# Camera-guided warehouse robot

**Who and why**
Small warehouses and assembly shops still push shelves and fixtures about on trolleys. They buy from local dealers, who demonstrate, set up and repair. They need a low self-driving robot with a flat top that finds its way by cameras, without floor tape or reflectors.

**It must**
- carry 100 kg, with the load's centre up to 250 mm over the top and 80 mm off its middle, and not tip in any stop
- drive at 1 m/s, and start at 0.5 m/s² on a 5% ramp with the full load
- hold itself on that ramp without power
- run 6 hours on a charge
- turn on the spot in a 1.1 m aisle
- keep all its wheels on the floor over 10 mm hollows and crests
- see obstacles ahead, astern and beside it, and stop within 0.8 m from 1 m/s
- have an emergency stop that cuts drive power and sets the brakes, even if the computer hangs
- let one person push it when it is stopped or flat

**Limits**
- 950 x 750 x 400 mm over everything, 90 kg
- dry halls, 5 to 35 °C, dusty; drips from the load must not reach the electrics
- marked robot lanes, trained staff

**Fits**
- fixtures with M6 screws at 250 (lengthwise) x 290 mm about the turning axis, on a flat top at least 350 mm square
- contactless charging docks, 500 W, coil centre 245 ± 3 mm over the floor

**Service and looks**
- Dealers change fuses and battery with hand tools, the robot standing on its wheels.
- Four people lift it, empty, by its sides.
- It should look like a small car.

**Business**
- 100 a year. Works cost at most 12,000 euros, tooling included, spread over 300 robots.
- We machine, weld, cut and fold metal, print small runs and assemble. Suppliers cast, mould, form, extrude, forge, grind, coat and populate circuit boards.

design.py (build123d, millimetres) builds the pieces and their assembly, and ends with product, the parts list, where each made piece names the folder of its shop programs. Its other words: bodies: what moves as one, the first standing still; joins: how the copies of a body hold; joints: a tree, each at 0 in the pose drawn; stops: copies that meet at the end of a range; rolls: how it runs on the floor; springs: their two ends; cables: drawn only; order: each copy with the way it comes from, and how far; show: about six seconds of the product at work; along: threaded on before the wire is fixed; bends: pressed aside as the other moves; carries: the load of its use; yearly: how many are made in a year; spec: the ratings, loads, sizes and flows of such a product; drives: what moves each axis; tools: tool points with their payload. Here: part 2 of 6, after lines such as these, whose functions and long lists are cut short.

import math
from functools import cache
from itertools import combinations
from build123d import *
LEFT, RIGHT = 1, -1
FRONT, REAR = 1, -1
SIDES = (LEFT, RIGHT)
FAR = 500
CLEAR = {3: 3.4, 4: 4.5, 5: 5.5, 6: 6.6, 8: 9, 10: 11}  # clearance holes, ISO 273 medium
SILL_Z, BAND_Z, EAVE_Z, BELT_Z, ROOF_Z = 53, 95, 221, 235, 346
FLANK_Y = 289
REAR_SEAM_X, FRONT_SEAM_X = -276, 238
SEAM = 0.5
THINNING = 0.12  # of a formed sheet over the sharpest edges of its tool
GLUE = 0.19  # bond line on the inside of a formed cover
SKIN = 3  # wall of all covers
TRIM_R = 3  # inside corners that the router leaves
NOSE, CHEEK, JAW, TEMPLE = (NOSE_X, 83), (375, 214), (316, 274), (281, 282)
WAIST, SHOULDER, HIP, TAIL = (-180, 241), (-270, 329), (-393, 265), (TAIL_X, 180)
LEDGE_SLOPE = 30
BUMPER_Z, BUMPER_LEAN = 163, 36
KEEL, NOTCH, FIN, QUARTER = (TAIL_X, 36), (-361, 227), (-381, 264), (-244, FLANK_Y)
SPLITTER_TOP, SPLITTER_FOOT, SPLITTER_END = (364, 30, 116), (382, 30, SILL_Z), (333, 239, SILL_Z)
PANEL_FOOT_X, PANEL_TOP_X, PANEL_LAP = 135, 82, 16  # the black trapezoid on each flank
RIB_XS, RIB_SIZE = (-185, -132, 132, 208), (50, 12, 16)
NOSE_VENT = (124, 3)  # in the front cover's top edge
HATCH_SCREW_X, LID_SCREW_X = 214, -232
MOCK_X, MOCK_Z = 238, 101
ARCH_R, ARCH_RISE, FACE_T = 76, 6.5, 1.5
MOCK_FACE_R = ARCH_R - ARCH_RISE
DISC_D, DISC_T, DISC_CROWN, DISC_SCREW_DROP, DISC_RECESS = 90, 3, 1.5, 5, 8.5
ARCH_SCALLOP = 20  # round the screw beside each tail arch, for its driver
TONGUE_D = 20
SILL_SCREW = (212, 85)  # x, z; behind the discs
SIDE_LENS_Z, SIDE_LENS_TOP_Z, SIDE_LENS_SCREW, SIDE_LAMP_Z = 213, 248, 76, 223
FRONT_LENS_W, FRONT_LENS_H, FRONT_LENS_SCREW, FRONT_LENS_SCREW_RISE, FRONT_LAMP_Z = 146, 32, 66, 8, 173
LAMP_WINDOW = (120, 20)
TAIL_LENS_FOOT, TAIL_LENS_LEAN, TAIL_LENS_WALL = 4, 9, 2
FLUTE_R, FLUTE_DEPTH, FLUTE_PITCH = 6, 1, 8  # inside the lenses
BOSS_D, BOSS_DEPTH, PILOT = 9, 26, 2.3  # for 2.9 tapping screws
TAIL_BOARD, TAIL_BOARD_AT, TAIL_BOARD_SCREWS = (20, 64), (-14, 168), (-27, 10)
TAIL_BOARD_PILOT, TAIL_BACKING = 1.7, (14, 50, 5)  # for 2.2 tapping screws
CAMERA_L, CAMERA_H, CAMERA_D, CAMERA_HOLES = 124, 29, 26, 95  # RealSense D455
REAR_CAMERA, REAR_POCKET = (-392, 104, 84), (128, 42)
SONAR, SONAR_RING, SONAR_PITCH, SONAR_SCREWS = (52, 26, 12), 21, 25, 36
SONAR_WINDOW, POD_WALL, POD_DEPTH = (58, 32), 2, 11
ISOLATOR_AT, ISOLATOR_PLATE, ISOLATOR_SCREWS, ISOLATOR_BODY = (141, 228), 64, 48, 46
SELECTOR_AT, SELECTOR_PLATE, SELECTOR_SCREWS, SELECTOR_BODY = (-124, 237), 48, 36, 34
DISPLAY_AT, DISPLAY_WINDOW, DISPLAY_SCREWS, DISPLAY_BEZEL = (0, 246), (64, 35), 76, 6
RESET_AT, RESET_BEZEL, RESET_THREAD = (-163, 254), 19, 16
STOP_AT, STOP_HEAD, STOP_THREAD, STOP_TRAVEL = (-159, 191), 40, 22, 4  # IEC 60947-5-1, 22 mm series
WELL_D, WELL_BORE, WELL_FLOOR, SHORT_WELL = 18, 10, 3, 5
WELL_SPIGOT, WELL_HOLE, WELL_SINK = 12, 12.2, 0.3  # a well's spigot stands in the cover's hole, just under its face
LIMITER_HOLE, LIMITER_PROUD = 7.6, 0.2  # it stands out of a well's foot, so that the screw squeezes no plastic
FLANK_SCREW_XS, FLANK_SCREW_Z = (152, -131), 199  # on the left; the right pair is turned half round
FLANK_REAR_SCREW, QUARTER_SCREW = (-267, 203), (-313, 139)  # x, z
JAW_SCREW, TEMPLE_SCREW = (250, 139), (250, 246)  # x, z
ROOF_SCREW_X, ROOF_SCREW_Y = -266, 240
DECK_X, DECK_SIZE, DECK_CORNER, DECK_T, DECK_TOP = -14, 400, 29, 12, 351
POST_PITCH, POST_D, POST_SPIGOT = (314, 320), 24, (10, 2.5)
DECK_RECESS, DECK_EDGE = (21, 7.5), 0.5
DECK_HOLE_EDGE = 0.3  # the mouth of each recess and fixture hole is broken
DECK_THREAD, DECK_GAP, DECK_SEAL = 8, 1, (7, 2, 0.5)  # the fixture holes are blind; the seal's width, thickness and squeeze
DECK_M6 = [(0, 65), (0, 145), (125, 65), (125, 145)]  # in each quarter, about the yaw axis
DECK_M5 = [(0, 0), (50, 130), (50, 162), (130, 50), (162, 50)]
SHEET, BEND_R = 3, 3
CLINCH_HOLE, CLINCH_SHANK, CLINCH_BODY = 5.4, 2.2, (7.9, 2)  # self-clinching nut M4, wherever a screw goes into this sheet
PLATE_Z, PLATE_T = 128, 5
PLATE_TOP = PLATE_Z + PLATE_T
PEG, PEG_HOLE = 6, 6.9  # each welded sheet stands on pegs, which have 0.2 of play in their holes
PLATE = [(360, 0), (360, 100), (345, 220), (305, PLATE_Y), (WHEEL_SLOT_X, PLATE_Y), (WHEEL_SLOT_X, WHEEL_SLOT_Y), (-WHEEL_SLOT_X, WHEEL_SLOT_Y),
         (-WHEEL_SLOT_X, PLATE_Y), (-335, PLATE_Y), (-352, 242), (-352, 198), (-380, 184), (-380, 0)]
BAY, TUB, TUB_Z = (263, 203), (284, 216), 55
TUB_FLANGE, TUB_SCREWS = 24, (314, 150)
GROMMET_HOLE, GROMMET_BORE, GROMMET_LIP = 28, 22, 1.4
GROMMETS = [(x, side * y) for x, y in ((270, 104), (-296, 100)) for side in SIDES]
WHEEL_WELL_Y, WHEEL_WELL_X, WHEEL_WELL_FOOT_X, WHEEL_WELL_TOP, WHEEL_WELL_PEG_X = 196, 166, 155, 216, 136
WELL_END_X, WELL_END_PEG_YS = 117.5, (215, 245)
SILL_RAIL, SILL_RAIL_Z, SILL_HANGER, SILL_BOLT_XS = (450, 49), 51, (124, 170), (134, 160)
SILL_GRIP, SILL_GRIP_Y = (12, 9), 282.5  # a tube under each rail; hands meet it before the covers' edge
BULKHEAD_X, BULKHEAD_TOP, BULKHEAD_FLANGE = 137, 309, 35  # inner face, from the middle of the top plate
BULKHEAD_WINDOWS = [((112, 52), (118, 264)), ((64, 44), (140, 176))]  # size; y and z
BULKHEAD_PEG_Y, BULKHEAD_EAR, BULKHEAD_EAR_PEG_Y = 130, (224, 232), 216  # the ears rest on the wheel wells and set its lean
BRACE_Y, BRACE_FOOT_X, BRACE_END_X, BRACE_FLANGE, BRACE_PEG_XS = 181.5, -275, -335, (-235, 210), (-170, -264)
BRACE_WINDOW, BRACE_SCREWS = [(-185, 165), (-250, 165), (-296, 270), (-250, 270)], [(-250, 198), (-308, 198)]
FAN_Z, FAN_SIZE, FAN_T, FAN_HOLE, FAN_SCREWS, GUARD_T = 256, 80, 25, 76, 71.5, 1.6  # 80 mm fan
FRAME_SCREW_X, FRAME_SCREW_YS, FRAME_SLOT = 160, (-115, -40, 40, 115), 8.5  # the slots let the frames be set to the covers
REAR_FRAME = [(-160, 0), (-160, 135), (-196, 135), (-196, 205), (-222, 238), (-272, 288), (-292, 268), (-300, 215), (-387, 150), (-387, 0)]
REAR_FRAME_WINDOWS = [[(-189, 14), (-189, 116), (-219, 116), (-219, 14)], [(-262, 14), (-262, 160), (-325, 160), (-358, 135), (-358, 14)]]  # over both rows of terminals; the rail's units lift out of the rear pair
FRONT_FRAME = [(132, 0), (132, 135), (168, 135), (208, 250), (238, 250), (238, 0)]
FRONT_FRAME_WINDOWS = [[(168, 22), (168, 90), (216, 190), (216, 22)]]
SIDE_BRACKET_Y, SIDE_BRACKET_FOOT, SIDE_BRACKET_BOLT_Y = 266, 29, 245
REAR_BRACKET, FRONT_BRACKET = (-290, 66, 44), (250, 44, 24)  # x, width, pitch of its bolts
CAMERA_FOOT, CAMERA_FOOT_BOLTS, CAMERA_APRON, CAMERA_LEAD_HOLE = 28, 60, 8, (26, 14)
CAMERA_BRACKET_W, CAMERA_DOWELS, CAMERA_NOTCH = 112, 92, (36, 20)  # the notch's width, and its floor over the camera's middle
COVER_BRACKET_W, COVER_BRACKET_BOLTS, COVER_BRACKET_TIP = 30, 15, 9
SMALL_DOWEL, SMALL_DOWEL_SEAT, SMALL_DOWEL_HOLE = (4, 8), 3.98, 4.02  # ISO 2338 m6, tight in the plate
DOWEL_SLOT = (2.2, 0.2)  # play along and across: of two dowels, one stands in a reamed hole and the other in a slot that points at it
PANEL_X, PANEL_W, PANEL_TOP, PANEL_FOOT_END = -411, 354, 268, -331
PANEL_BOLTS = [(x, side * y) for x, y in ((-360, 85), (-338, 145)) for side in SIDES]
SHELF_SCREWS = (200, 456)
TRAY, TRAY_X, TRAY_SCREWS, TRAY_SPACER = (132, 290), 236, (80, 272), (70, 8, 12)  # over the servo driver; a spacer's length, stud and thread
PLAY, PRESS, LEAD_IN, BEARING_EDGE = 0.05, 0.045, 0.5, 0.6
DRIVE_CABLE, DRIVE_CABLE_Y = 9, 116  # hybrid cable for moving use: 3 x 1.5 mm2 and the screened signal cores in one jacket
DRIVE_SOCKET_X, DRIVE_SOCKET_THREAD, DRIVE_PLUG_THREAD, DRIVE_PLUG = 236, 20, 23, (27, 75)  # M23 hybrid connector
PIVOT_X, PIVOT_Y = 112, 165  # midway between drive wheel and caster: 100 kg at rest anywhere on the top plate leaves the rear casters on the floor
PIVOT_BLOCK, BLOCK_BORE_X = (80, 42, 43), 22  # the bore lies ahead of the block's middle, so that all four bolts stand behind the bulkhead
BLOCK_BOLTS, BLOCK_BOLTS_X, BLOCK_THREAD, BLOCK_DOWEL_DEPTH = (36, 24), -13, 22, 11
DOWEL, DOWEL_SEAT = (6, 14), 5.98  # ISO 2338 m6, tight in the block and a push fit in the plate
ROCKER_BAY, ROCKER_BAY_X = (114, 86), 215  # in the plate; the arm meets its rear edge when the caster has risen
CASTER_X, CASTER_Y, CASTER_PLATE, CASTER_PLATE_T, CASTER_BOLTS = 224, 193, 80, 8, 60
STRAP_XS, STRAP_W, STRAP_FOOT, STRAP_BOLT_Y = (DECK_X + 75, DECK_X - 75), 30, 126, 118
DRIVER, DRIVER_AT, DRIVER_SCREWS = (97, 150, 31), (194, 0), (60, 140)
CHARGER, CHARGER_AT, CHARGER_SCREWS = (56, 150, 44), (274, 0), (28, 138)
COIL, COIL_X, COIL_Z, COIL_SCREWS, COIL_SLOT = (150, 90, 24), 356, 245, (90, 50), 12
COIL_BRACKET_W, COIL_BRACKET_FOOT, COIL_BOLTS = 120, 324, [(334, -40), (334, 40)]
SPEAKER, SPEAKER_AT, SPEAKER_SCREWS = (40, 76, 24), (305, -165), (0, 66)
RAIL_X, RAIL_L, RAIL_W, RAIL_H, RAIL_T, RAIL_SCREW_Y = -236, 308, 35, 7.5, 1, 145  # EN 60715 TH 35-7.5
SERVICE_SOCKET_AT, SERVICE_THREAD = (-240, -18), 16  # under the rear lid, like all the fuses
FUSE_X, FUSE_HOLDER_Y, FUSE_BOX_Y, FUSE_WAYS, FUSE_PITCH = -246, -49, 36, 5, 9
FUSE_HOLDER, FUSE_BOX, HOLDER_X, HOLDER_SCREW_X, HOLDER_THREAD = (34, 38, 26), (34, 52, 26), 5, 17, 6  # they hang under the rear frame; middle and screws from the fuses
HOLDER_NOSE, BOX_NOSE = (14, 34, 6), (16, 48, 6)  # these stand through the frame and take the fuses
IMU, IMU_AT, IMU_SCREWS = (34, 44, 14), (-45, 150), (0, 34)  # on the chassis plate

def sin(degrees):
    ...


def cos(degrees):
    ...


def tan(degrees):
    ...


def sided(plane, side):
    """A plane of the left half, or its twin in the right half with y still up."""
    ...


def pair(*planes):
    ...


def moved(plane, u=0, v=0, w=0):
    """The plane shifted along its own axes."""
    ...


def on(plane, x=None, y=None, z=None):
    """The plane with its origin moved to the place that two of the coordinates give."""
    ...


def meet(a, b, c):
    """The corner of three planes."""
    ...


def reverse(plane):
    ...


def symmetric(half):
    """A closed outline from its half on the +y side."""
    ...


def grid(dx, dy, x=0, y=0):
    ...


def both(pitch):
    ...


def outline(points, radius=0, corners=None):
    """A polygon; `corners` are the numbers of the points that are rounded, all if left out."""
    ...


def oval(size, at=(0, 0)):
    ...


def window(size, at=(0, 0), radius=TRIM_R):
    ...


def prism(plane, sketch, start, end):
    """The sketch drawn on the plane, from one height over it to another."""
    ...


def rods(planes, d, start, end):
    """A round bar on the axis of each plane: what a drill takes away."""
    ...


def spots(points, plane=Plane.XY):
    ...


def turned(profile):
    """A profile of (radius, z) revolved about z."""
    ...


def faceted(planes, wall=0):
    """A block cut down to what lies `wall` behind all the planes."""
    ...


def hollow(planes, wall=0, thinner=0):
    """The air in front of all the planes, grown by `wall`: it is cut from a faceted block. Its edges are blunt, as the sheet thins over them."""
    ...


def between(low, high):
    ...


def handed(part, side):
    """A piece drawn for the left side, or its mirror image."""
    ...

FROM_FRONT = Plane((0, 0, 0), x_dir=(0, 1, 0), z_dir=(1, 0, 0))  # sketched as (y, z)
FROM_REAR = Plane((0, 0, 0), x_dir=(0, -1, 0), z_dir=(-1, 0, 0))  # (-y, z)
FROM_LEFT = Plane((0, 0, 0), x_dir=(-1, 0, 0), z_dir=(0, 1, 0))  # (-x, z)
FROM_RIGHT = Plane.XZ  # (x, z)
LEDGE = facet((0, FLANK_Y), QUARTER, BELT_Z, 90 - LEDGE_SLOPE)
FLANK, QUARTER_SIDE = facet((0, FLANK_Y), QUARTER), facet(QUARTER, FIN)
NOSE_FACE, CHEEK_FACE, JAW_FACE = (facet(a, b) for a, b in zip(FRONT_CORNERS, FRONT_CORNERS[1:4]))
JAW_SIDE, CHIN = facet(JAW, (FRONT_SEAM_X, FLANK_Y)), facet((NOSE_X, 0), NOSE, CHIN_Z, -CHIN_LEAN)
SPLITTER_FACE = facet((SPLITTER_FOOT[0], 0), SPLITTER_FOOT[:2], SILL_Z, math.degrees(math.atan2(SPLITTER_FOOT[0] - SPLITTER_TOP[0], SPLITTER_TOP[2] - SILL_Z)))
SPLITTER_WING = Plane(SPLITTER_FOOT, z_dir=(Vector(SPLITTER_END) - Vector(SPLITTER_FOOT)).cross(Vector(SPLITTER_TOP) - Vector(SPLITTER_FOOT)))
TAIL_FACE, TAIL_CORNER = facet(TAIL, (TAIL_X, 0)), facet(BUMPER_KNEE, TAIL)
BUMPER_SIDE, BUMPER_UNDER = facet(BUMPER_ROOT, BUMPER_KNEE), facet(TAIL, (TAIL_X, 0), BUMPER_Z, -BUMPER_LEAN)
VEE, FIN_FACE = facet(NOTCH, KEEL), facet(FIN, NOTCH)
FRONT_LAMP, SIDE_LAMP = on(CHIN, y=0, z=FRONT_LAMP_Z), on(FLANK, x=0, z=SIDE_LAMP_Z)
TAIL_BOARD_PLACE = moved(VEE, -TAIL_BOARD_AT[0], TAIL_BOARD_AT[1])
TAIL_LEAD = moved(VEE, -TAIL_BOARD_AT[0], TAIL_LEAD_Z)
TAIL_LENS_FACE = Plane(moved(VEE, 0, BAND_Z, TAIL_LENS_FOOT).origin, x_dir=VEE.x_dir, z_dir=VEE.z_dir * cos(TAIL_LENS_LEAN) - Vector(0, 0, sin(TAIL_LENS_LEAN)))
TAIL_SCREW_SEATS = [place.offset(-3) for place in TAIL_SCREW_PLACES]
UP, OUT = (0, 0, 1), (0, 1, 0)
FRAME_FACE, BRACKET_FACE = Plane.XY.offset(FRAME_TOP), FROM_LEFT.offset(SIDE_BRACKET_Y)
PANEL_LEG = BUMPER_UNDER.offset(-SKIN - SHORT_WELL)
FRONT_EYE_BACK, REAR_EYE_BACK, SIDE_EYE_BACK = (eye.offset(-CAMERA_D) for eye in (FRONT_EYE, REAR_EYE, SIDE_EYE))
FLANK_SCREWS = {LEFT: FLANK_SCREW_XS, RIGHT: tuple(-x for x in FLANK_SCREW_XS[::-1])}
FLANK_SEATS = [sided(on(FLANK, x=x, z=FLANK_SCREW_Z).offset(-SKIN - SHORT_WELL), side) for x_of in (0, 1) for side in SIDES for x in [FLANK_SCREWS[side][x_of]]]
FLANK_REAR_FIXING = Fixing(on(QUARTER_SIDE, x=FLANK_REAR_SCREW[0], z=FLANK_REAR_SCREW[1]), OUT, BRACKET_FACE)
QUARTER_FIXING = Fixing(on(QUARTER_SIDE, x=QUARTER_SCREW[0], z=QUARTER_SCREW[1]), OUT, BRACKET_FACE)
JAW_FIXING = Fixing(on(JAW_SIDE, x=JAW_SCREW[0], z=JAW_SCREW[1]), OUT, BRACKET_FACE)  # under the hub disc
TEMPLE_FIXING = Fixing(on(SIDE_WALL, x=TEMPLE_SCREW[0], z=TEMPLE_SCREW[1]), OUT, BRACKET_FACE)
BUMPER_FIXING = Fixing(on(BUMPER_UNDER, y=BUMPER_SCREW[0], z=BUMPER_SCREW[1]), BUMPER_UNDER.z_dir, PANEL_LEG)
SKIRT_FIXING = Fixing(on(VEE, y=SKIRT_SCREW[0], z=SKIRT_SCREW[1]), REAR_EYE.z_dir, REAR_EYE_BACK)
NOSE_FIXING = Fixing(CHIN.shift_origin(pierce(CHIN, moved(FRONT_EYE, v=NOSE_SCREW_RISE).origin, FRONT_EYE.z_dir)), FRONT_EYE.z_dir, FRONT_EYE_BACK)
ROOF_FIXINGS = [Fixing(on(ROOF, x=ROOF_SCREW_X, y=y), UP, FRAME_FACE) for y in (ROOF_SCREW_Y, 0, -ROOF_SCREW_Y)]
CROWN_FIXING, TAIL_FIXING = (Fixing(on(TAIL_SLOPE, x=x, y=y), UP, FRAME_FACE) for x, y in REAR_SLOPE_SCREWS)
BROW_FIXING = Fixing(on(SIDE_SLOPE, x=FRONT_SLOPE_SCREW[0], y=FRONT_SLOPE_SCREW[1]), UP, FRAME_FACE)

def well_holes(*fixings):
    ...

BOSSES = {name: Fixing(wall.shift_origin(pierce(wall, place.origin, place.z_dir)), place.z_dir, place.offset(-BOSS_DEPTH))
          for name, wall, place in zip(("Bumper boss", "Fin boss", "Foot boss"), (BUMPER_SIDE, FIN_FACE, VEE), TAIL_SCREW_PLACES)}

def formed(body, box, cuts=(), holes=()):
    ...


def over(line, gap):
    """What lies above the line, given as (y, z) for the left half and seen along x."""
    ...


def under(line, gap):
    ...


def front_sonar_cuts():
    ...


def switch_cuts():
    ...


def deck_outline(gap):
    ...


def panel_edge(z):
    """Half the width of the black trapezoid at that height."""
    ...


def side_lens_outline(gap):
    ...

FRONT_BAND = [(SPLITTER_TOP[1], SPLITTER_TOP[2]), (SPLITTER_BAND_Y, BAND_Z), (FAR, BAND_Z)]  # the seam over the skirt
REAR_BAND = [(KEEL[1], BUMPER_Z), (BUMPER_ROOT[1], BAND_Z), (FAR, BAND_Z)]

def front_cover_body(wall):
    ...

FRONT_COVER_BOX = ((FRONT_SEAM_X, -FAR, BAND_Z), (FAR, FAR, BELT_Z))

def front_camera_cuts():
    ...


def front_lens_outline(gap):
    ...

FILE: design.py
def front_cover_cuts():
    vent = window((NOSE_VENT[0], 4 * NOSE_VENT[1]), (0, BELT_Z + NOSE_VENT[1]))
    return [*front_sonar_cuts(), (FROM_FRONT, vent, JAW[0], FAR), (FROM_FRONT, front_lens_outline(0), JAW[0], FAR), (FROM_FRONT, under(FRONT_BAND, 0), 0, FAR), *front_camera_cuts()]


def front_cover_holes():
    return well_holes(JAW_FIXING, NOSE_FIXING)


def make_front_cover():
    return formed(front_cover_body, FRONT_COVER_BOX, front_cover_cuts(), front_cover_holes())


@cache
def front_skirt_body(wall):
    with BuildPart() as body:
        add(front_cover_body(wall))
        add(faceted([SPLITTER_FACE, *pair(SPLITTER_WING, JAW_FACE, JAW_SIDE)], wall))
    return body.part


FRONT_SKIRT_BOX = ((FRONT_SEAM_X, -FAR, SILL_Z), (FAR, FAR, SPLITTER_TOP[2] - SEAM))


def band_side_cuts(corner):
    """The skirt's top edge along the flanks, outside a corner."""
    return [(plane, window((2 * FAR, FAR), (0, BAND_Z - SEAM + FAR / 2), 0), corner[1] - 2 * SKIN, FAR) for plane in (FROM_LEFT, FROM_RIGHT)]


def front_skirt_cuts():
    return [*band_side_cuts(JAW), (FROM_FRONT, over(FRONT_BAND, -SEAM), 0, FAR), *front_camera_cuts()]


def make_front_skirt():
    return formed(front_skirt_body, FRONT_SKIRT_BOX, front_skirt_cuts())


def roots(a, b, depth, length=FAR):
    """The sheet fills the sharp inside corner between two facets."""
    edge = a.z_dir.cross(b.z_dir)
    root = Plane(meet(a.offset(-SKIN), b.offset(-SKIN), Plane.XY.offset(BUMPER_Z)), x_dir=edge, z_dir=a.z_dir + b.z_dir)
    return [prism(plane, window((length, 4), radius=0), -depth, 1) for plane in pair(root)]


@cache
def rear_cover_body(wall):
    with BuildPart() as body:
        add(faceted([TAIL_FACE, *pair(TAIL_CORNER, QUARTER_SIDE)], wall))
        for side in SIDES:
            for wall_of_notch in (BUMPER_SIDE, BUMPER_UNDER):
                add(hollow([sided(plane, side) for plane in (wall_of_notch, VEE, FIN_FACE)], wall, THINNING), mode=Mode.SUBTRACT)
        if wall:
            add(roots(FIN_FACE, QUARTER_SIDE, 1.3) + roots(BUMPER_SIDE, TAIL_CORNER, 0.5) + roots(BUMPER_SIDE, BUMPER_UNDER, 0.5, 150), mode=Mode.SUBTRACT)
    return body.part


REAR_COVER_BOX = ((-FAR, -FAR, BAND_Z), (REAR_SEAM_X, FAR, EAVE_Z - SEAM))


def rear_cover_cuts():
    return [*switch_cuts(), (FROM_REAR, oval((STOP_HEAD + 1,) * 2, (-STOP_AT[0], STOP_AT[1])), -HIP[0], FAR), (FROM_REAR, under(REAR_BAND, 0), 0, FAR)]


def rear_cover_holes():
    pilots = [(mouth, CLEAR[3]) for mouth in pair(*(fixing.mouth for fixing in BOSSES.values()))]
    pilots += [(mouth, TAIL_BOARD_PILOT) for mouth in pair(*(moved(TAIL_BOARD_PLACE, v=v) for v in TAIL_BOARD_SCREWS))]
    return well_holes(QUARTER_FIXING, BUMPER_FIXING) + pilots + [(mouth, 8) for mouth in pair(TAIL_LEAD)]


def make_rear_cover():
    return formed(rear_cover_body, REAR_COVER_BOX, rear_cover_cuts(), rear_cover_holes())


@cache
def rear_skirt_body(wall):
    with BuildPart() as body:
        add(faceted([TAIL_FACE, *pair(QUARTER_SIDE)], wall))
        for side in SIDES:
            add(hollow([sided(VEE, side), sided(FIN_FACE, side)], wall), mode=Mode.SUBTRACT)
        if wall:
            add(roots(FIN_FACE, QUARTER_SIDE, 0.8), mode=Mode.SUBTRACT)
    return body.part


REAR_SKIRT_BOX = ((-FAR, -FAR, SILL_Z), (REAR_SEAM_X, FAR, BUMPER_Z - SEAM))


def rear_skirt_cuts():
    pockets = [(FROM_REAR, oval(REAR_POCKET, (side * (REAR_CAMERA[1] + 1), REAR_CAMERA[2] + 1)), -NOTCH[0], FAR) for side in SIDES]
    return [*band_side_cuts(FIN), *pockets, (FROM_REAR, over(REAR_BAND, -SEAM), 0, FAR)]


def rear_skirt_holes():
    return well_holes(SKIRT_FIXING)


def make_rear_skirt():
    return formed(rear_skirt_body, REAR_SKIRT_BOX, rear_skirt_cuts(), rear_skirt_holes())


def make_board_backing():
    """Bonded behind the rear cover, it thickens the wall for the screws of a tail light's board."""
    with BuildPart() as part:
        with BuildSketch():
            with Locations((0, sum(TAIL_BOARD_SCREWS) / 2)):
                RectangleRounded(*TAIL_BACKING[:2], TRIM_R)
            with Locations([(0, v) for v in TAIL_BOARD_SCREWS]):
                Circle(TAIL_BOARD_PILOT / 2, mode=Mode.SUBTRACT)
        extrude(amount=TAIL_BACKING[2])
    return part.part


def make_seam_strap():
    """Bonded across the seam between an end cover and its skirt."""
    with BuildPart() as part:
        with BuildSketch():
            RectangleRounded(50, 36, TRIM_R)
        extrude(amount=SKIN)
    return part.part


# ======================================================================== flat side covers, bonded to one panel a side
ARCH_X = MOCK_X - ARCH_R


def side_cover_outline(end, reach):
    """A white side cover seen from the right, from the black trapezoid to `reach`."""
    half = [(PANEL_TOP_X, BELT_Z), (PANEL_FOOT_X, BAND_Z), (ARCH_X, BAND_Z), (ARCH_X, SILL_Z), (reach, SILL_Z), (reach, BELT_Z)]
    return outline([(end * x, z) for x, z in half])


def sill_screw_place(end):
    return on(FLANK, x=end * SILL_SCREW[0], z=SILL_SCREW[1])


def front_side_cover(side):
    with BuildPart() as part:
        with BuildSketch():
            add(side_cover_outline(FRONT, FRONT_SEAM_X - SEAM))
            add(oval((WELL_HOLE,) * 2, (FLANK_SCREWS[side][0], FLANK_SCREW_Z)), mode=Mode.SUBTRACT)
            add(oval((WELL_BORE,) * 2, SILL_SCREW), mode=Mode.SUBTRACT)
        extrude(amount=SKIN / 2, both=True)
    return part.part


def make_left_front_side_cover():
    return front_side_cover(LEFT)


def make_right_front_side_cover():
    return front_side_cover(RIGHT)


def rear_side_cover(side):
    with BuildPart() as part:
        with BuildSketch():
            with BuildLine():
                inside = [meet(a.offset(-SKIN / 2), b.offset(-SKIN / 2), Plane.XY) for a, b in ((FLANK, FROM_REAR), (FLANK, QUARTER_SIDE))]
                FilletPolyline(*inside, inside[1] + QUARTER_SIDE.x_dir * ((QUARTER[0] - REAR_SEAM_X - SEAM) / -QUARTER_SIDE.x_dir.X - SEAM), radius=2.5 * SKIN)
            trace(line_width=SKIN)
        extrude(amount=FAR, dir=UP)
        add(prism(FROM_RIGHT, side_cover_outline(REAR, FAR), -FAR, 0), mode=Mode.INTERSECT)
        add(rods([on(FLANK, x=FLANK_SCREWS[side][1], z=FLANK_SCREW_Z)], WELL_HOLE, -12, 12) + rods([sill_screw_place(REAR)], WELL_BORE, -12, 12), mode=Mode.SUBTRACT)
        slanted = on(QUARTER_SIDE.offset(-SKIN / 2), x=FLANK_REAR_SCREW[0], z=FLANK_REAR_SCREW[1])
        add(rods([slanted], WELL_HOLE + SKIN * tan(FLANK_REAR_FIXING.slant), -12, 12), mode=Mode.SUBTRACT)
    return handed(part.part, side)


def make_left_rear_side_cover():
    return rear_side_cover(LEFT)


def make_right_rear_side_cover():
    return rear_side_cover(RIGHT)


def make_wheel_panel():
    """The black trapezoid and sill; it laps behind both white side covers and lies on the sill rail."""
    top, end_x = BELT_Z - 2, SILL_RAIL[0] / 2
    half = [(end_x, SILL_Z), (end_x, BAND_Z + PANEL_LAP), (panel_edge(BAND_Z + PANEL_LAP) + PANEL_LAP, BAND_Z + PANEL_LAP), (panel_edge(top) + PANEL_LAP, top)]
    with BuildPart() as part:
        with BuildSketch():
            add(outline(half + [(-x, z) for x, z in half[::-1]]))
            add(window((LAMP_WINDOW[0], 2 * LAMP_WINDOW[1]), (0, SIDE_LENS_Z + SKIN + LAMP_WINDOW[1])), mode=Mode.SUBTRACT)
            for (x, z), d in (((SIDE_LENS_SCREW, SIDE_LAMP_Z), CLEAR[3]), (SILL_SCREW, LIMITER_HOLE)):
                with Locations([(end * x, z) for end in (FRONT, REAR)]):
                    Circle(d / 2, mode=Mode.SUBTRACT)
        extrude(amount=SKIN)
    return part.part


def make_ledge_rib():
    """Bonded into the angle between a side cover and the ledge above it."""
    length, width, drop = RIB_SIZE
    heel = (SKIN + GLUE) / sin(LEDGE_SLOPE) - SKIN
    rise = (width - 2 - heel) * tan(LEDGE_SLOPE)
    with BuildPart() as part:
        with BuildSketch():
            add(outline([(0, 0), (0, -drop), (-width / 2, -drop), (-width, 0), (-width, rise), (2 - width, rise), (-heel, 0)]))
        extrude(amount=length / 2, both=True)
    return part.part


# ======================================================================== mock wheels, parted at the covers' seams
def arch_outline(r, x):
    with BuildSketch() as sketch:
        with Locations((x, MOCK_Z)):
            Circle(r)
        with Locations((x, MOCK_Z)):
            Rectangle(2 * r, MOCK_Z, align=(Align.CENTER, Align.MAX))
    return sketch.sketch


def arch_share(end, on_side_cover):
    """The part of a mock wheel that is bonded to the side cover, or to the end cover. The side cover's has the disc's screw."""
    seam = FRONT_SEAM_X if end == FRONT else REAR_SEAM_X
    with BuildSketch() as sketch:
        near, far = (0, seam - end * SEAM) if on_side_cover else (seam, end * FAR)
        add(outline([(near, SILL_Z), (far, SILL_Z), (far, FAR), (near, FAR)]))
        if end == FRONT:
            add(oval((TONGUE_D + (0 if on_side_cover else 1),) * 2, (MOCK_X, MOCK_Z - DISC_SCREW_DROP)), mode=Mode.ADD if on_side_cover else Mode.SUBTRACT)
    return sketch.sketch


@cache
def arch(end, on_side_cover):
    x = end * MOCK_X
    with BuildPart() as part:
        with BuildSketch(FROM_RIGHT.offset(-FLANK_Y - ARCH_RISE)):
            add(arch_outline(ARCH_R, x))
        extrude(amount=30)
        chamfer([e for e in part.faces().sort_by(Axis.Y)[-1].edges() if e.center().Z > 1], ARCH_RISE)
        if end == FRONT and not on_side_cover:
            add(between((x + 12, JAW[1], 0), (JAW[0], FLANK_Y, MOCK_Z + ARCH_R - 1)))
        add(prism(FROM_RIGHT, arch_share(end, on_side_cover), -FAR, 0), mode=Mode.INTERSECT)
        add(faceted([FLANK, QUARTER_SIDE] if on_side_cover or end == REAR else [JAW_SIDE]), mode=Mode.SUBTRACT)
        if on_side_cover:
            add(rods([on(FLANK, x=x, z=MOCK_Z - DISC_SCREW_DROP)], 5.1, 0, FAR), mode=Mode.SUBTRACT)  # M4 insert, bonded in
            add(rods([sill_screw_place(end)], WELL_BORE, 0, FAR), mode=Mode.SUBTRACT)
        elif end == FRONT:
            add(rods([JAW_FIXING.mouth], WELL_BORE, -5, 30), mode=Mode.SUBTRACT)
        else:
            add(rods([QUARTER_FIXING.mouth], ARCH_SCALLOP, -5, 30), mode=Mode.SUBTRACT)
    return part.part


def make_left_front_arch():
    return arch(FRONT, True)


def make_right_front_arch():
    return handed(arch(FRONT, True), RIGHT)


def make_left_nose_arch():
    return arch(FRONT, False)


def make_right_nose_arch():
    return handed(arch(FRONT, False), RIGHT)


def make_left_rear_arch():
    return arch(REAR, True)


def make_right_rear_arch():
    return handed(arch(REAR, True), RIGHT)


def make_left_tail_arch():
    return arch(REAR, False)


def make_right_tail_arch():
    return handed(arch(REAR, False), RIGHT)


def mock_face(end, on_side_cover):
    with BuildPart() as part:
        with BuildSketch():
            add(arch_outline(MOCK_FACE_R, end * MOCK_X))
            add(arch_share(end, on_side_cover), mode=Mode.INTERSECT)
            if on_side_cover:
                add(oval((CLEAR[4],) * 2, (end * MOCK_X, MOCK_Z - DISC_SCREW_DROP)), mode=Mode.SUBTRACT)
                add(oval((WELL_BORE,) * 2, (end * SILL_SCREW[0], SILL_SCREW[1])), mode=Mode.SUBTRACT)
            elif end == FRONT:
                add(oval((WELL_BORE,) * 2, JAW_SCREW), mode=Mode.SUBTRACT)
        extrude(amount=FACE_T / 2, both=True)
    return part.part


def make_front_arch_face():
    return mock_face(FRONT, True)


def make_nose_arch_face():
    return mock_face(FRONT, False)


def make_rear_arch_face():
    return mock_face(REAR, True)


def make_tail_arch_face():
    return mock_face(REAR, False)


def make_trim_disc():
    with BuildPart() as part:
        with BuildSketch(Plane.YZ):
            add(outline([(-DISC_D / 2, 0), (DISC_D / 2, 0), (DISC_D / 2, DISC_T - DISC_CROWN), (0, DISC_T), (-DISC_D / 2, DISC_T - DISC_CROWN)]))
        extrude(amount=DISC_D, both=True)
        Cylinder(DISC_D / 2, 4 * DISC_T, mode=Mode.INTERSECT)
        with Locations((0, -DISC_SCREW_DROP, DISC_T)):
            CounterBoreHole(CLEAR[4] / 2, DISC_RECESS / 2, DISC_T - 1.2)
    return part.part


# ======================================================================== lenses and sensor pods
def flutes(place, length):
    """Hollow flutes in the back of a lens, which spread the light of the LEDs."""
    count = LAMP_WINDOW[0] // FLUTE_PITCH
    axes = [moved(place, (k - (count - 1) / 2) * FLUTE_PITCH, 0, FLUTE_DEPTH - FLUTE_R) for k in range(count)]
    return rods([Plane(axis.origin, z_dir=axis.y_dir) for axis in axes], 2 * FLUTE_R, -length / 2, length / 2)


def make_side_lens():
    """Wraps from the flank onto the ledge. Origin: the middle of its back, on the wheel panel."""
    place = SIDE_LAMP.offset(-SKIN)
    with BuildPart() as part:
        add(prism(FROM_LEFT, side_lens_outline(0.6), 0, FAR))
        add(faceted([FLANK.offset(1), LEDGE.offset(1)]), mode=Mode.INTERSECT)
        add(faceted([FLANK, LEDGE], SKIN), mode=Mode.SUBTRACT)
        seats = spots(both(2 * SIDE_LENS_SCREW), place)
        add(rods(seats, CLEAR[3], 0, 9) + rods(seats, 6.5, 2, 9) + flutes(place, 14), mode=Mode.SUBTRACT)
        add(place.to_local_coords(part.part), mode=Mode.REPLACE)
    return part.part


FRONT_LENS_HOLES = [(side * FRONT_LENS_SCREW, FRONT_LENS_SCREW_RISE) for side in SIDES]


def make_front_lens():
    """Lies in the front cover, 1 proud of it. Origin: the middle of its back."""
    place = FRONT_LAMP.offset(-SKIN)
    with BuildPart() as part:
        add(prism(FROM_FRONT, front_lens_outline(0.4), 0, FAR))
        add(prism(place, window((FAR, FAR), radius=0), 0, SKIN + 1), mode=Mode.INTERSECT)
        seats = spots(FRONT_LENS_HOLES, place)
        add(rods(seats, CLEAR[3], 0, 9) + rods(seats, 6.5, 2, 9) + flutes(place, LAMP_WINDOW[1]), mode=Mode.SUBTRACT)
        add(place.to_local_coords(part.part), mode=Mode.REPLACE)
    return part.part


def make_lamp_frame():
    """Bonded behind the front cover's window; it carries the lens and the LED board."""
    with BuildPart() as part:
        with BuildSketch():
            add(window((FRONT_LENS_W + 12, FRONT_LENS_H + 10), (0, -6)))
            add(window(LAMP_WINDOW), mode=Mode.SUBTRACT)
            with Locations(FRONT_LENS_HOLES):
                Circle(CLEAR[3] / 2, mode=Mode.SUBTRACT)
        extrude(amount=SKIN)
    return part.part


@cache
def make_left_tail_lens():
    """A hollow wedge that fills the notch between the bumper and the fin."""
    planes = [TAIL_LENS_FACE, *(reverse(plane) for plane in (BUMPER_SIDE, FIN_FACE, Plane.XY.offset(BAND_Z + 1))), Plane.XY.offset(EAVE_Z - SEAM)]
    with BuildPart() as part:
        add(faceted([*planes, reverse(VEE)]))
        add(faceted([*planes, reverse(VEE).offset(10)], TAIL_LENS_WALL), mode=Mode.SUBTRACT)
        add(rods(TAIL_SCREW_SEATS, BOSS_D, -30, 9))
        ribs = [moved(TAIL_LENS_FACE, k * FLUTE_PITCH - TAIL_BOARD_AT[0], 0, FLUTE_R / 2 - TAIL_LENS_WALL - FLUTE_DEPTH) for k in (-1, 0, 1)]
        add(rods([Plane(rib.origin, z_dir=rib.y_dir) for rib in ribs], FLUTE_R, 20, 108))
        add(faceted([*planes, reverse(VEE)]), mode=Mode.INTERSECT)
        add(rods(TAIL_SCREW_SEATS, 3.2, -30, 0) + rods(TAIL_SCREW_SEATS, 6.5, 0, 9), mode=Mode.SUBTRACT)
    return part.part


def make_right_tail_lens():
    return handed(make_left_tail_lens(), RIGHT)


def make_sonar_pod():
    """The oval pocket of an ultrasonic pair, bonded behind its window."""
    with BuildPart() as part:
        with BuildSketch():
            add(oval([size + 2 * POD_WALL for size in SONAR_WINDOW]))
        extrude(amount=POD_DEPTH + SKIN)
        add(prism(Plane.XY, oval(SONAR_WINDOW), SKIN, FAR), mode=Mode.SUBTRACT)
        add(rods(spots([(side * SONAR_SCREWS / 2, 0) for side in SIDES]), CLEAR[3], 0, SKIN) + rods([Plane.XY], 12, 0, SKIN), mode=Mode.SUBTRACT)
    return part.part


# ======================================================================== top plate
POSTS = grid(*POST_PITCH, DECK_X)


def quartered(points):
    return sorted({(i * x, j * y) for x, y in points for i in (1, -1) for j in SIDES})


def make_top_plate():
    with BuildPart() as part:
        with BuildSketch():
            add(deck_outline(0))
        extrude(amount=-DECK_T)
        chamfer(part.faces().sort_by(Axis.Z)[-1].edges(), DECK_EDGE)
        with Locations(POSTS):
            CounterBoreHole(CLEAR[10] / 2, DECK_RECESS[0] / 2, DECK_RECESS[1])
        for points, d in ((DECK_M6, 6), (DECK_M5, 5)):
            add(blind(quartered(points), d, 0, DECK_THREAD, -1), mode=Mode.SUBTRACT)
        chamfer([edge for mouth in part.faces().sort_by(Axis.Z)[-1].inner_wires() for edge in mouth.edges()], DECK_HOLE_EDGE)
    return part.part


# ======================================================================== chassis and brackets
def bent(plane, line, width, t=SHEET, radius=BEND_R):
    """A strip of sheet whose middle follows the line on the plane."""
    with BuildPart() as strip:
        with BuildSketch(plane):
            with BuildLine():
                FilletPolyline(*line, radius=radius + t / 2)
            trace(line_width=t)
        extrude(amount=width / 2, both=True, dir=plane.z_dir)
    return strip.part


def level(face):
    """The upright frame of a tilted face: same origin and x, y straight up."""
    return Plane(face.origin, x_dir=face.x_dir, z_dir=(face.z_dir.X, face.z_dir.Y, 0))


def camera_corner(back, foot_top):
    """Where a camera bracket's leg turns into its foot, as (up, forward) from the camera's back."""
    tilt = math.degrees(math.asin(back.z_dir.Z))
    up = foot_top - SHEET / 2 - back.origin.Z
    return up, -SHEET / 2 / cos(tilt) - up * tan(tilt)


def bracket_face(fixing):
    """The seat of a nose or skirt screw, with x level."""
    return Plane(fixing.seat.origin, x_dir=Vector(UP).cross(fixing.seat.z_dir), z_dir=fixing.seat.z_dir)


def foot_holes(back, foot_top, pitch):
    """Two places on the underside of a hanging bracket's foot."""
    up, forward = camera_corner(back, foot_top)
    return [Plane(moved(level(back), side * pitch / 2, up - SHEET / 2, forward - CAMERA_FOOT + 8).origin, z_dir=(0, 0, -1)) for side in SIDES]


def plan(planes):
    return [(p.origin.X, side * p.origin.Y) for p in planes for side in SIDES]

CASTERS = grid(2 * CASTER_X, 2 * CASTER_Y)
FRONT_CASTER_HOLES, REAR_CASTER_HOLES = ([p for at in row for p in grid(CASTER_BOLTS, CASTER_BOLTS, *at)] for row in (CASTERS[:2], CASTERS[2:]))
BLOCK_X = PIVOT_X - BLOCK_BORE_X
BLOCKS = [(BLOCK_X, side * PIVOT_Y) for side in SIDES]
BLOCK_TAPS, BLOCK_DOWELS = grid(*BLOCK_BOLTS, BLOCK_BOLTS_X), [(BLOCK_BORE_X, 0), (BLOCK_BOLTS_X - BLOCK_BOLTS[0] / 2, 0)]
BLOCK_HOLES, DOWEL_HOLES = ([(x + u, y + v) for x, y in BLOCKS for u, v in points] for points in (BLOCK_TAPS, BLOCK_DOWELS))
DRIVE_SOCKET_HOLES = [(DRIVE_SOCKET_X, side * DRIVE_CABLE_Y) for side in SIDES]
TRAY_HOLES, IMU_HOLES = grid(*TRAY_SCREWS, TRAY_X), grid(*IMU_SCREWS, *IMU_AT)[:2]
TUB_HOLES = grid(*TUB_SCREWS, DECK_X)
SILL_RAIL_HOLES = [(end * x, side * SIDE_BRACKET_BOLT_Y) for end in (FRONT, REAR) for x in SILL_BOLT_XS for side in SIDES]
STRAP_HOLES = [(x, side * STRAP_BOLT_Y) for x in STRAP_XS for side in SIDES]
SIDE_BRACKET_HOLES = [(x + end * pitch / 2, side * SIDE_BRACKET_BOLT_Y) for x, _, pitch in (FRONT_BRACKET, REAR_BRACKET) for side in SIDES for end in (FRONT, REAR)]
LOW_CAMERA_HOLES, CAMERA_DOWEL_HOLES = (plan(foot_holes(FRONT_EYE_BACK, PLATE_Z, pitch) + foot_holes(REAR_EYE_BACK, PLATE_Z, pitch)) for pitch in (CAMERA_FOOT_BOLTS, CAMERA_DOWELS))
COVER_BRACKET_HOLES = plan([hole for fixing in (NOSE_FIXING, SKIRT_FIXING) for hole in foot_holes(bracket_face(fixing), PLATE_Z, COVER_BRACKET_BOLTS)])
SIDE_CAMERA_HOLES = plan(foot_holes(SIDE_EYE_BACK, BULKHEAD_TOP, CAMERA_FOOT_BOLTS))
DRIVER_HOLES, CHARGER_HOLES = grid(*DRIVER_SCREWS, *DRIVER_AT), grid(*CHARGER_SCREWS, *CHARGER_AT)
SPEAKER_HOLES, RAIL_HOLES = grid(*SPEAKER_SCREWS, *SPEAKER_AT)[:2], [(RAIL_X, side * RAIL_SCREW_Y) for side in SIDES]
FRAME_HOLES = {end: [(DECK_X + end * FRAME_SCREW_X, y) for y in FRAME_SCREW_YS] for end in (FRONT, REAR)}
BRACE_HOLES = [(x, side * y) for x, y in BRACE_SCREWS for side in SIDES]
WEB_Y, BULKHEAD_WEB, BULKHEAD_BACK_X = WHEEL_WELL_Y + SHEET / 2, BULKHEAD_X + SHEET / 2, DECK_X - BULKHEAD_X - SHEET
PEG_HOLES = (grid(2 * WHEEL_WELL_PEG_X, 2 * WEB_Y) + grid(2 * BULKHEAD_WEB, 2 * BULKHEAD_PEG_Y, DECK_X) + [p for y in WELL_END_PEG_YS for p in grid(2 * WELL_END_X, 2 * y)]
             + [(x, side * BRACE_Y) for x in BRACE_PEG_XS for side in SIDES])


def flat_piece(shape, t, holes, openings=()):
    """A flat plate standing on z = 0. holes: (points, diameter); those at a thread's own size are tapped."""
    with BuildPart() as part:
        with BuildSketch():
            add(shape)
            for opening in openings:
                add(opening, mode=Mode.SUBTRACT)
            for points, d in holes:
                with Locations(points):
                    Circle(d / 2, mode=Mode.SUBTRACT)
        extrude(amount=t)
    return part.part


def pegs(points, z, t=PLATE_T):
    """Under a sheet's edge at height z, along the sheet's x or y; they end just short of the far face, for a plug weld."""
    return [between((x - dx / 2, y - dy / 2, z - t + 1), (x + dx / 2, y + dy / 2, z)) for (x, y), (dx, dy) in points]


ALONG_X, ALONG_Y = (PEG, SHEET), (SHEET, PEG)


def dowel_slot(d, at=(0, 0)):
    return oval([d + play for play in DOWEL_SLOT], at)


def make_chassis_plate():
    shape = outline([p for p in symmetric(PLATE) if p[1]], 6)
    holes = [(REAR_CASTER_HOLES + BLOCK_HOLES, CLEAR[8]), (DOWEL_HOLES[::2], DOWEL[0]), (CAMERA_DOWEL_HOLES, SMALL_DOWEL_SEAT), (GROMMETS, GROMMET_HOLE), (PEG_HOLES, PEG_HOLE), (IMU_HOLES, CLEAR[4]),
             (DRIVE_SOCKET_HOLES, DRIVE_SOCKET_THREAD + 0.3), (STRAP_HOLES + SIDE_BRACKET_HOLES + SILL_RAIL_HOLES + TUB_HOLES + TRAY_HOLES + PANEL_BOLTS + COIL_BOLTS, 5),
             (LOW_CAMERA_HOLES + COVER_BRACKET_HOLES + DRIVER_HOLES + CHARGER_HOLES + SPEAKER_HOLES + RAIL_HOLES, 4)]
    bays = [window(BAY, (DECK_X, 0), 4), *(window(ROCKER_BAY, (ROCKER_BAY_X, side * CASTER_Y)) for side in SIDES)]
    return flat_piece(shape, PLATE_T, holes, bays + [dowel_slot(DOWEL[0], at) for at in DOWEL_HOLES[1::2]])


def make_battery_tub():
    """A tray with open corners, screwed under the plate. The battery is let down into it through the plate's bay."""
    high, corner = PLATE_Z - TUB_Z, 2 * (BEND_R + SHEET)
    x, y = ((span - SHEET) / 2 for span in TUB)
    half = [(x + TUB_FLANGE, high - SHEET / 2), (x, high - SHEET / 2), (x, SHEET / 2)]
    with BuildPart() as part:
        add(bent(Plane.XZ, half + [(-u, z) for u, z in half[::-1]], TUB[1] - corner - 2))
        add(bent(Plane.YZ, [(-y, high - 1), (-y, SHEET / 2), (y, SHEET / 2), (y, high - 1)], TUB[0] - corner - 2))
        add(rods(spots(grid(*TUB_SCREWS)), CLEAR[5], 0, high), mode=Mode.SUBTRACT)
    return part.part


LIP_Y = FLANK_SEATS[0].origin.Y


def make_wheel_well():
    """The left one; turned half round it is the right one. It roofs the whole tyre, and its lip takes the side covers' screws."""
    top, lip = WHEEL_WELL_TOP - SHEET / 2, LIP_Y - SHEET / 2
    clear_of_rocker = [(WHEEL_WELL_FOOT_X, 0), (WHEEL_WELL_FOOT_X, 175), (WHEEL_WELL_X, 186), (WHEEL_WELL_X, 0)]
    ear_holes = [(DECK_X * turn + end * BULKHEAD_WEB, BULKHEAD_EAR_PEG_Y) for turn in SIDES for end in (FRONT, REAR)]
    with BuildPart() as part:
        add(bent(Plane.YZ, [(WEB_Y, PLATE_TOP), (WEB_Y, top), (lip, top), (lip, FLANK_SCREW_Z - 10)], 2 * WHEEL_WELL_X))
        for end in (FRONT, REAR):
            add(prism(FROM_RIGHT, outline([(end * x, z) for x, z in clear_of_rocker]), -WEB_Y - SHEET, 0), mode=Mode.SUBTRACT)
        add(pegs([((end * WHEEL_WELL_PEG_X, WEB_Y), ALONG_X) for end in (FRONT, REAR)], PLATE_TOP))
        add(rods(FLANK_SEATS[::2], CLINCH_HOLE, -SHEET, 0) + rods(spots(grid(*SHELF_SCREWS)[::2]), CLINCH_HOLE, 0, FAR), mode=Mode.SUBTRACT)
        add(rods(spots(ear_holes), PEG_HOLE, 0, FAR), mode=Mode.SUBTRACT)
    return part.part


def make_well_end():
    """Shuts a wheel well ahead of the tyre or behind it. Drawn for the left side, at x = 0."""
    near, far, top, c = WHEEL_WELL_Y + SHEET, LIP_Y - SHEET - 0.2, WHEEL_WELL_TOP - SHEET, BEND_R
    with BuildPart() as part:
        add(prism(FROM_FRONT, outline([(near, PLATE_TOP), (far, PLATE_TOP), (far, top - c), (far - c, top), (near + c, top), (near, top - c)]), -SHEET / 2, SHEET / 2))
        add(pegs([((0, y), ALONG_Y) for y in WELL_END_PEG_YS], PLATE_TOP))
    return part.part


def make_sill_grip():
    """Welded under a sill rail, for the hands that lift the robot."""
    return tube(*SILL_GRIP, -SILL_RAIL[0] / 2, SILL_RAIL[0] / 2, LEAD_IN)


def make_sill_rail():
    """Backs a flank's lower edge past the wheel, and hangs from the plate ahead of the tyre and behind it. The left one; turned half round it is the right one."""
    face, foot = FLANK_Y - 2 * SKIN - SHEET / 2, PLATE_Z - SHEET / 2
    (length, height), (near, far) = SILL_RAIL, SILL_HANGER
    half = [(length / 2, SILL_RAIL_Z), (length / 2, SILL_RAIL_Z + height), (far, SILL_RAIL_Z + height), (far, PLATE_TOP), (near, PLATE_TOP), (near, SILL_RAIL_Z + height)]
    with BuildPart() as part:
        add(bent(Plane.YZ, [(SIDE_BRACKET_Y - SIDE_BRACKET_FOOT, foot), (face, foot), (face, SILL_RAIL_Z)], length))
        add(prism(FROM_RIGHT, outline(half + [(-x, z) for x, z in half[::-1]], 4), -FAR, 0), mode=Mode.INTERSECT)
        add(rods([sill_screw_place(end) for end in (FRONT, REAR)], CLINCH_HOLE, -12, 0) + rods(spots(SILL_RAIL_HOLES[::2]), CLEAR[5], 0, PLATE_Z), mode=Mode.SUBTRACT)
    return part.part


@cache
def make_left_brace():
    """Stays the rear bulkhead, and with it the top plate, fore and aft; its flange carries the rear frame."""
    flange_x, flange_y = BRACE_FLANGE
    shoulder, c, low = BULKHEAD_TOP - SHEET, BEND_R, BULKHEAD_TOP - 20
    side = [(BULKHEAD_BACK_X, PLATE_TOP), (BULKHEAD_BACK_X, shoulder - c), (BULKHEAD_BACK_X - c, shoulder), (DECK_X - BULKHEAD_X - BULKHEAD_FLANGE, shoulder), (flange_x + 20, low), (flange_x, low),
            (flange_x, FAR), (BRACE_END_X, FAR), (BRACE_END_X, low), (BRACE_FOOT_X, PLATE_TOP)]
    with BuildPart() as part:
        add(bent(Plane.YZ, [(BRACE_Y, PLATE_TOP), (BRACE_Y, BULKHEAD_TOP - SHEET / 2), (flange_y, BULKHEAD_TOP - SHEET / 2)], 2 * FAR))
        add(between((flange_x, 0, 0), (FAR, FAR, FAR)), mode=Mode.SUBTRACT)
        add(between((flange_x, BRACE_Y - SHEET / 2, PLATE_TOP), (0, BRACE_Y + SHEET / 2, shoulder)))
        add(prism(FROM_RIGHT, outline(side) - outline(BRACE_WINDOW, 10), -FAR, 0), mode=Mode.INTERSECT)
        add(pegs([((x, BRACE_Y), ALONG_X) for x in BRACE_PEG_XS], PLATE_TOP))
        add(rods(spots(BRACE_SCREWS), CLINCH_HOLE, shoulder, FAR), mode=Mode.SUBTRACT)
    return part.part


def make_right_brace():
    return handed(make_left_brace(), RIGHT)


BULKHEAD_FACE = FROM_FRONT.offset(BULKHEAD_X)


def make_bulkhead():
    """The front one, about the middle of the top plate; turned half round it is the rear one."""
    top, (ear_y, ear_top) = BULKHEAD_TOP - SHEET / 2, BULKHEAD_EAR
    ears = [(ear_y, WHEEL_WELL_TOP), (ear_y, ear_top), (WHEEL_WELL_Y, ear_top + ear_y - WHEEL_WELL_Y)]
    with BuildPart() as part:
        add(bent(Plane.XZ, [(BULKHEAD_WEB, PLATE_TOP), (BULKHEAD_WEB, top), (BULKHEAD_X + BULKHEAD_FLANGE, top)], 2 * WHEEL_WELL_Y))
        add(prism(BULKHEAD_FACE, outline(ears + [(-y, z) for y, z in ears[::-1]]), 0, SHEET))
        add(pegs([((BULKHEAD_WEB, side * BULKHEAD_PEG_Y), ALONG_Y) for side in SIDES], PLATE_TOP))
        add(pegs([((BULKHEAD_WEB, side * BULKHEAD_EAR_PEG_Y), ALONG_Y) for side in SIDES], WHEEL_WELL_TOP, SHEET))
        for size, (y, z) in BULKHEAD_WINDOWS:
            for side in SIDES:
                add(prism(BULKHEAD_FACE, window(size, (side * y, z), 10), 0, SHEET), mode=Mode.SUBTRACT)
        add(rods([moved(BULKHEAD_FACE, 0, FAN_Z)], FAN_HOLE, 0, SHEET), mode=Mode.SUBTRACT)
        add(rods(spots(grid(FAN_SCREWS, FAN_SCREWS, 0, FAN_Z), BULKHEAD_FACE), CLINCH_HOLE, 0, SHEET), mode=Mode.SUBTRACT)
        add(rods(spots([(FRAME_SCREW_X, y) for y in FRAME_SCREW_YS]), CLINCH_HOLE, 0, FAR), mode=Mode.SUBTRACT)
        add(rods(spots(grid(*POST_PITCH)[:2]), POST_SPIGOT[0] + 0.2, 0, FAR), mode=Mode.SUBTRACT)
    return part.part


POST_H, POST_HOLE, POST_THREAD = DECK_TOP - DECK_T - BULKHEAD_TOP, 24, 20


def make_deck_post():
    r, spigot, foot = POST_D / 2, POST_SPIGOT[0] / 2, -POST_SPIGOT[1]
    return turned([(0, foot), (spigot - LEAD_IN, foot), (spigot, foot + LEAD_IN), (spigot, 0), (r, 0), (r, POST_H - LEAD_IN), (r - LEAD_IN, POST_H), (5, POST_H), (5, POST_H - POST_THREAD), (4.25, POST_H - POST_THREAD),
                   (4.25, POST_H - POST_HOLE), (0, POST_H - POST_HOLE - 4.25 / tan(70))])


def frame_piece(half, windows, screws, holes, mouths=()):
    openings = [outline([(x, side * y) for x, y in points], 8) for points in windows for side in SIDES] + [oval((FRAME_SLOT, CLEAR[4]), at) for at in screws]
    return flat_piece(outline([p for p in symmetric(half) if p[1]], 4), SHEET, holes, [*openings, *mouths])


def holder_screws(size, y=0, x=0):
    return [(x + HOLDER_SCREW_X, y + side * (size[1] / 2 - 6)) for side in SIDES]


HOLDER_HOLES = holder_screws(FUSE_HOLDER, FUSE_HOLDER_Y, FUSE_X) + holder_screws(FUSE_BOX, FUSE_BOX_Y, FUSE_X)


def make_rear_frame():
    """Lies on the rear bulkhead and both braces. It carries the side cameras, the rear upper cover, the back of the top cover and, under the lid, the fuses.

    The rail's units are reached through its windows, so it stays on, and the cameras keep their calibration.
    """
    nuts = plan([CROWN_FIXING.seat, TAIL_FIXING.seat, ROOF_FIXINGS[0].seat]) + [(ROOF_SCREW_X, 0), (LID_SCREW_X, 0)] + SIDE_CAMERA_HOLES
    mouths = [window([size + 0.5 for size in nose[:2]], (FUSE_X, y), 2) for nose, y in ((HOLDER_NOSE, FUSE_HOLDER_Y), (BOX_NOSE, FUSE_BOX_Y))]
    holes = [(nuts, CLINCH_HOLE), ([SERVICE_SOCKET_AT], SERVICE_THREAD + 0.2), (HOLDER_HOLES, CLEAR[3])]
    return frame_piece(REAR_FRAME, REAR_FRAME_WINDOWS, FRAME_HOLES[REAR] + BRACE_HOLES, holes, mouths)


def make_front_frame():
    return frame_piece(FRONT_FRAME, FRONT_FRAME_WINDOWS, FRAME_HOLES[FRONT], [(plan([BROW_FIXING.seat]) + [(HATCH_SCREW_X, 0)], CLINCH_HOLE)])


def side_bracket(sizes, fixings):
    """Bolted under the plate's edge. It has its holes at both ends, so that it serves either side."""
    x, width, pitch = sizes
    leg, foot = SIDE_BRACKET_Y - SHEET / 2, PLATE_Z - SHEET / 2
    nuts = {(end * (f.seat.origin.X - x), f.seat.origin.Z) for f in fixings for end in ((FRONT, REAR) if abs(f.seat.origin.X - x) > 4 else (FRONT,))}
    with BuildPart() as part:
        add(bent(Plane.YZ, [(SIDE_BRACKET_Y - SIDE_BRACKET_FOOT, foot), (leg, foot), (leg, max(z for _, z in nuts) + 10)], width))
        add(rods(spots(sorted(nuts), BRACKET_FACE), CLINCH_HOLE, -SHEET, 0), mode=Mode.SUBTRACT)
        add(rods(spots([(end * pitch / 2, SIDE_BRACKET_BOLT_Y) for end in (FRONT, REAR)]), CLEAR[5], 0, PLATE_Z), mode=Mode.SUBTRACT)
    return part.part


def make_front_side_bracket():
    return side_bracket(FRONT_BRACKET, [JAW_FIXING, TEMPLE_FIXING])


def make_rear_side_bracket():
    return side_bracket(REAR_BRACKET, [FLANK_REAR_FIXING, QUARTER_FIXING])


def hanger(back, foot_top, width, apron, holes):
    """A leg in the plane `back`, hanging from a foot. Origin: that plane's; x along it, y straight up. holes: (pitch, diameter) of the pairs in the foot."""
    frame = level(back)
    face = Plane((0, 0, 0), x_dir=(1, 0, 0), z_dir=frame.to_local_coords(back.origin + back.z_dir))
    up, forward = camera_corner(back, foot_top)
    tip = face.from_local_coords((0, -apron, -SHEET / 2))
    with BuildPart() as part:
        add(bent(Plane.YZ, [(tip.Y, tip.Z), (up, forward), (up, forward - CAMERA_FOOT)], width))
        for pitch, d in holes:
            add(rods([Plane(frame.to_local_coords(seat.origin), z_dir=(0, 1, 0)) for seat in foot_holes(back, foot_top, pitch)], d, 0, SHEET), mode=Mode.SUBTRACT)
    return part.part, face


def camera_bracket(back, foot_top, dowelled=True, notched=False):
    """It carries nothing but its camera. The notch leaves room for the nose's bracket."""
    blank, face = hanger(back, foot_top, CAMERA_BRACKET_W, CAMERA_H / 2 + CAMERA_APRON, [(CAMERA_FOOT_BOLTS, CLEAR[4])])
    with BuildPart() as part:
        add(blank)
        if dowelled:
            hole, slot = (Plane(level(back).to_local_coords(seat.origin), x_dir=(1, 0, 0), z_dir=(0, 1, 0)) for seat in foot_holes(back, foot_top, CAMERA_DOWELS))
            add([*rods([hole], SMALL_DOWEL_HOLE, 0, SHEET), prism(slot, dowel_slot(SMALL_DOWEL[0]), 0, SHEET)], mode=Mode.SUBTRACT)
        add(rods(spots(both(CAMERA_HOLES), face), CLEAR[4], -SHEET, 0), mode=Mode.SUBTRACT)
        add(prism(face, window(CAMERA_LEAD_HOLE), -SHEET, 0), mode=Mode.SUBTRACT)
        if notched:
            add(prism(face, window((CAMERA_NOTCH[0], FAR), (0, CAMERA_NOTCH[1] + FAR / 2)), -FAR, FAR), mode=Mode.SUBTRACT)
    return part.part


def make_front_camera_bracket():
    return camera_bracket(FRONT_EYE_BACK, PLATE_Z, notched=True)


def make_rear_camera_bracket():
    return camera_bracket(REAR_EYE_BACK, PLATE_Z)


def make_side_camera_bracket():
    return camera_bracket(SIDE_EYE_BACK, BULKHEAD_TOP, dowelled=False)


def cover_bracket(fixing):
    """Takes one screw of the nose or the rear skirt, so that a knock on the cover doesn't reach a camera."""
    blank, face = hanger(bracket_face(fixing), PLATE_Z, COVER_BRACKET_W, COVER_BRACKET_TIP, [(COVER_BRACKET_BOLTS, CLEAR[4])])
    with BuildPart() as part:
        add(blank)
        add(rods([face], CLINCH_HOLE, -SHEET, 0), mode=Mode.SUBTRACT)
    return part.part


def make_nose_bracket():
    return cover_bracket(NOSE_FIXING)


def make_skirt_bracket():
    return cover_bracket(SKIRT_FIXING)


PANEL_FACE = FROM_REAR.offset(-PANEL_X)
ISOLATOR_PLACE, SELECTOR_PLACE, DISPLAY_PLACE, RESET_PLACE, STOP_PLACE = (moved(PANEL_FACE, -y, z) for y, z in (ISOLATOR_AT, SELECTOR_AT, DISPLAY_AT, RESET_AT, STOP_AT))
SWITCH_SCREW_PLACES = [p for place, pitch in ((ISOLATOR_PLACE, ISOLATOR_SCREWS), (SELECTOR_PLACE, SELECTOR_SCREWS)) for p in spots(grid(pitch, pitch), place)]
DISPLAY_SCREW_PLACES = [moved(DISPLAY_PLACE, side * DISPLAY_SCREWS / 2) for side in SIDES]


def make_switch_panel():
    """Stands on the plate, follows the bumper outward and carries all the controls."""
    leg, foot = PANEL_LEG.offset(-SHEET / 2), PLATE_TOP + SHEET / 2
    heel, knee = on(leg, y=0, z=foot).origin, on(leg, x=PANEL_X + SHEET / 2, y=0).origin
    with BuildPart() as part:
        add(bent(Plane.XZ, [(PANEL_FOOT_END, foot), (heel.X, foot), (knee.X, knee.Z), (knee.X, PANEL_TOP)], PANEL_W))
        for place, d in ((ISOLATOR_PLACE, ISOLATOR_BODY + 1), (SELECTOR_PLACE, SELECTOR_BODY + 1), (RESET_PLACE, RESET_THREAD + 0.2), (STOP_PLACE, STOP_THREAD + 0.3)):
            add(rods([place], d, -SHEET, 0), mode=Mode.SUBTRACT)
        add(prism(DISPLAY_PLACE, window([size - 4 for size in DISPLAY_WINDOW]), -SHEET, 0), mode=Mode.SUBTRACT)
        add(rods(SWITCH_SCREW_PLACES + DISPLAY_SCREW_PLACES, CLEAR[3], -SHEET, 0), mode=Mode.SUBTRACT)
        add(rods(pair(BUMPER_FIXING.seat), CLINCH_HOLE, -SHEET, 0), mode=Mode.SUBTRACT)
        covered = [(x, y) for x, y in LOW_CAMERA_HOLES + CAMERA_DOWEL_HOLES if x < PANEL_FOOT_END]  # the tips of these screws and dowels stand free in the foot
        add(rods(spots(PANEL_BOLTS + covered), CLEAR[5], 0, PLATE_TOP + SHEET), mode=Mode.SUBTRACT)
    return part.part


COIL_PLACE = moved(FROM_FRONT, 0, COIL_Z, COIL_X)
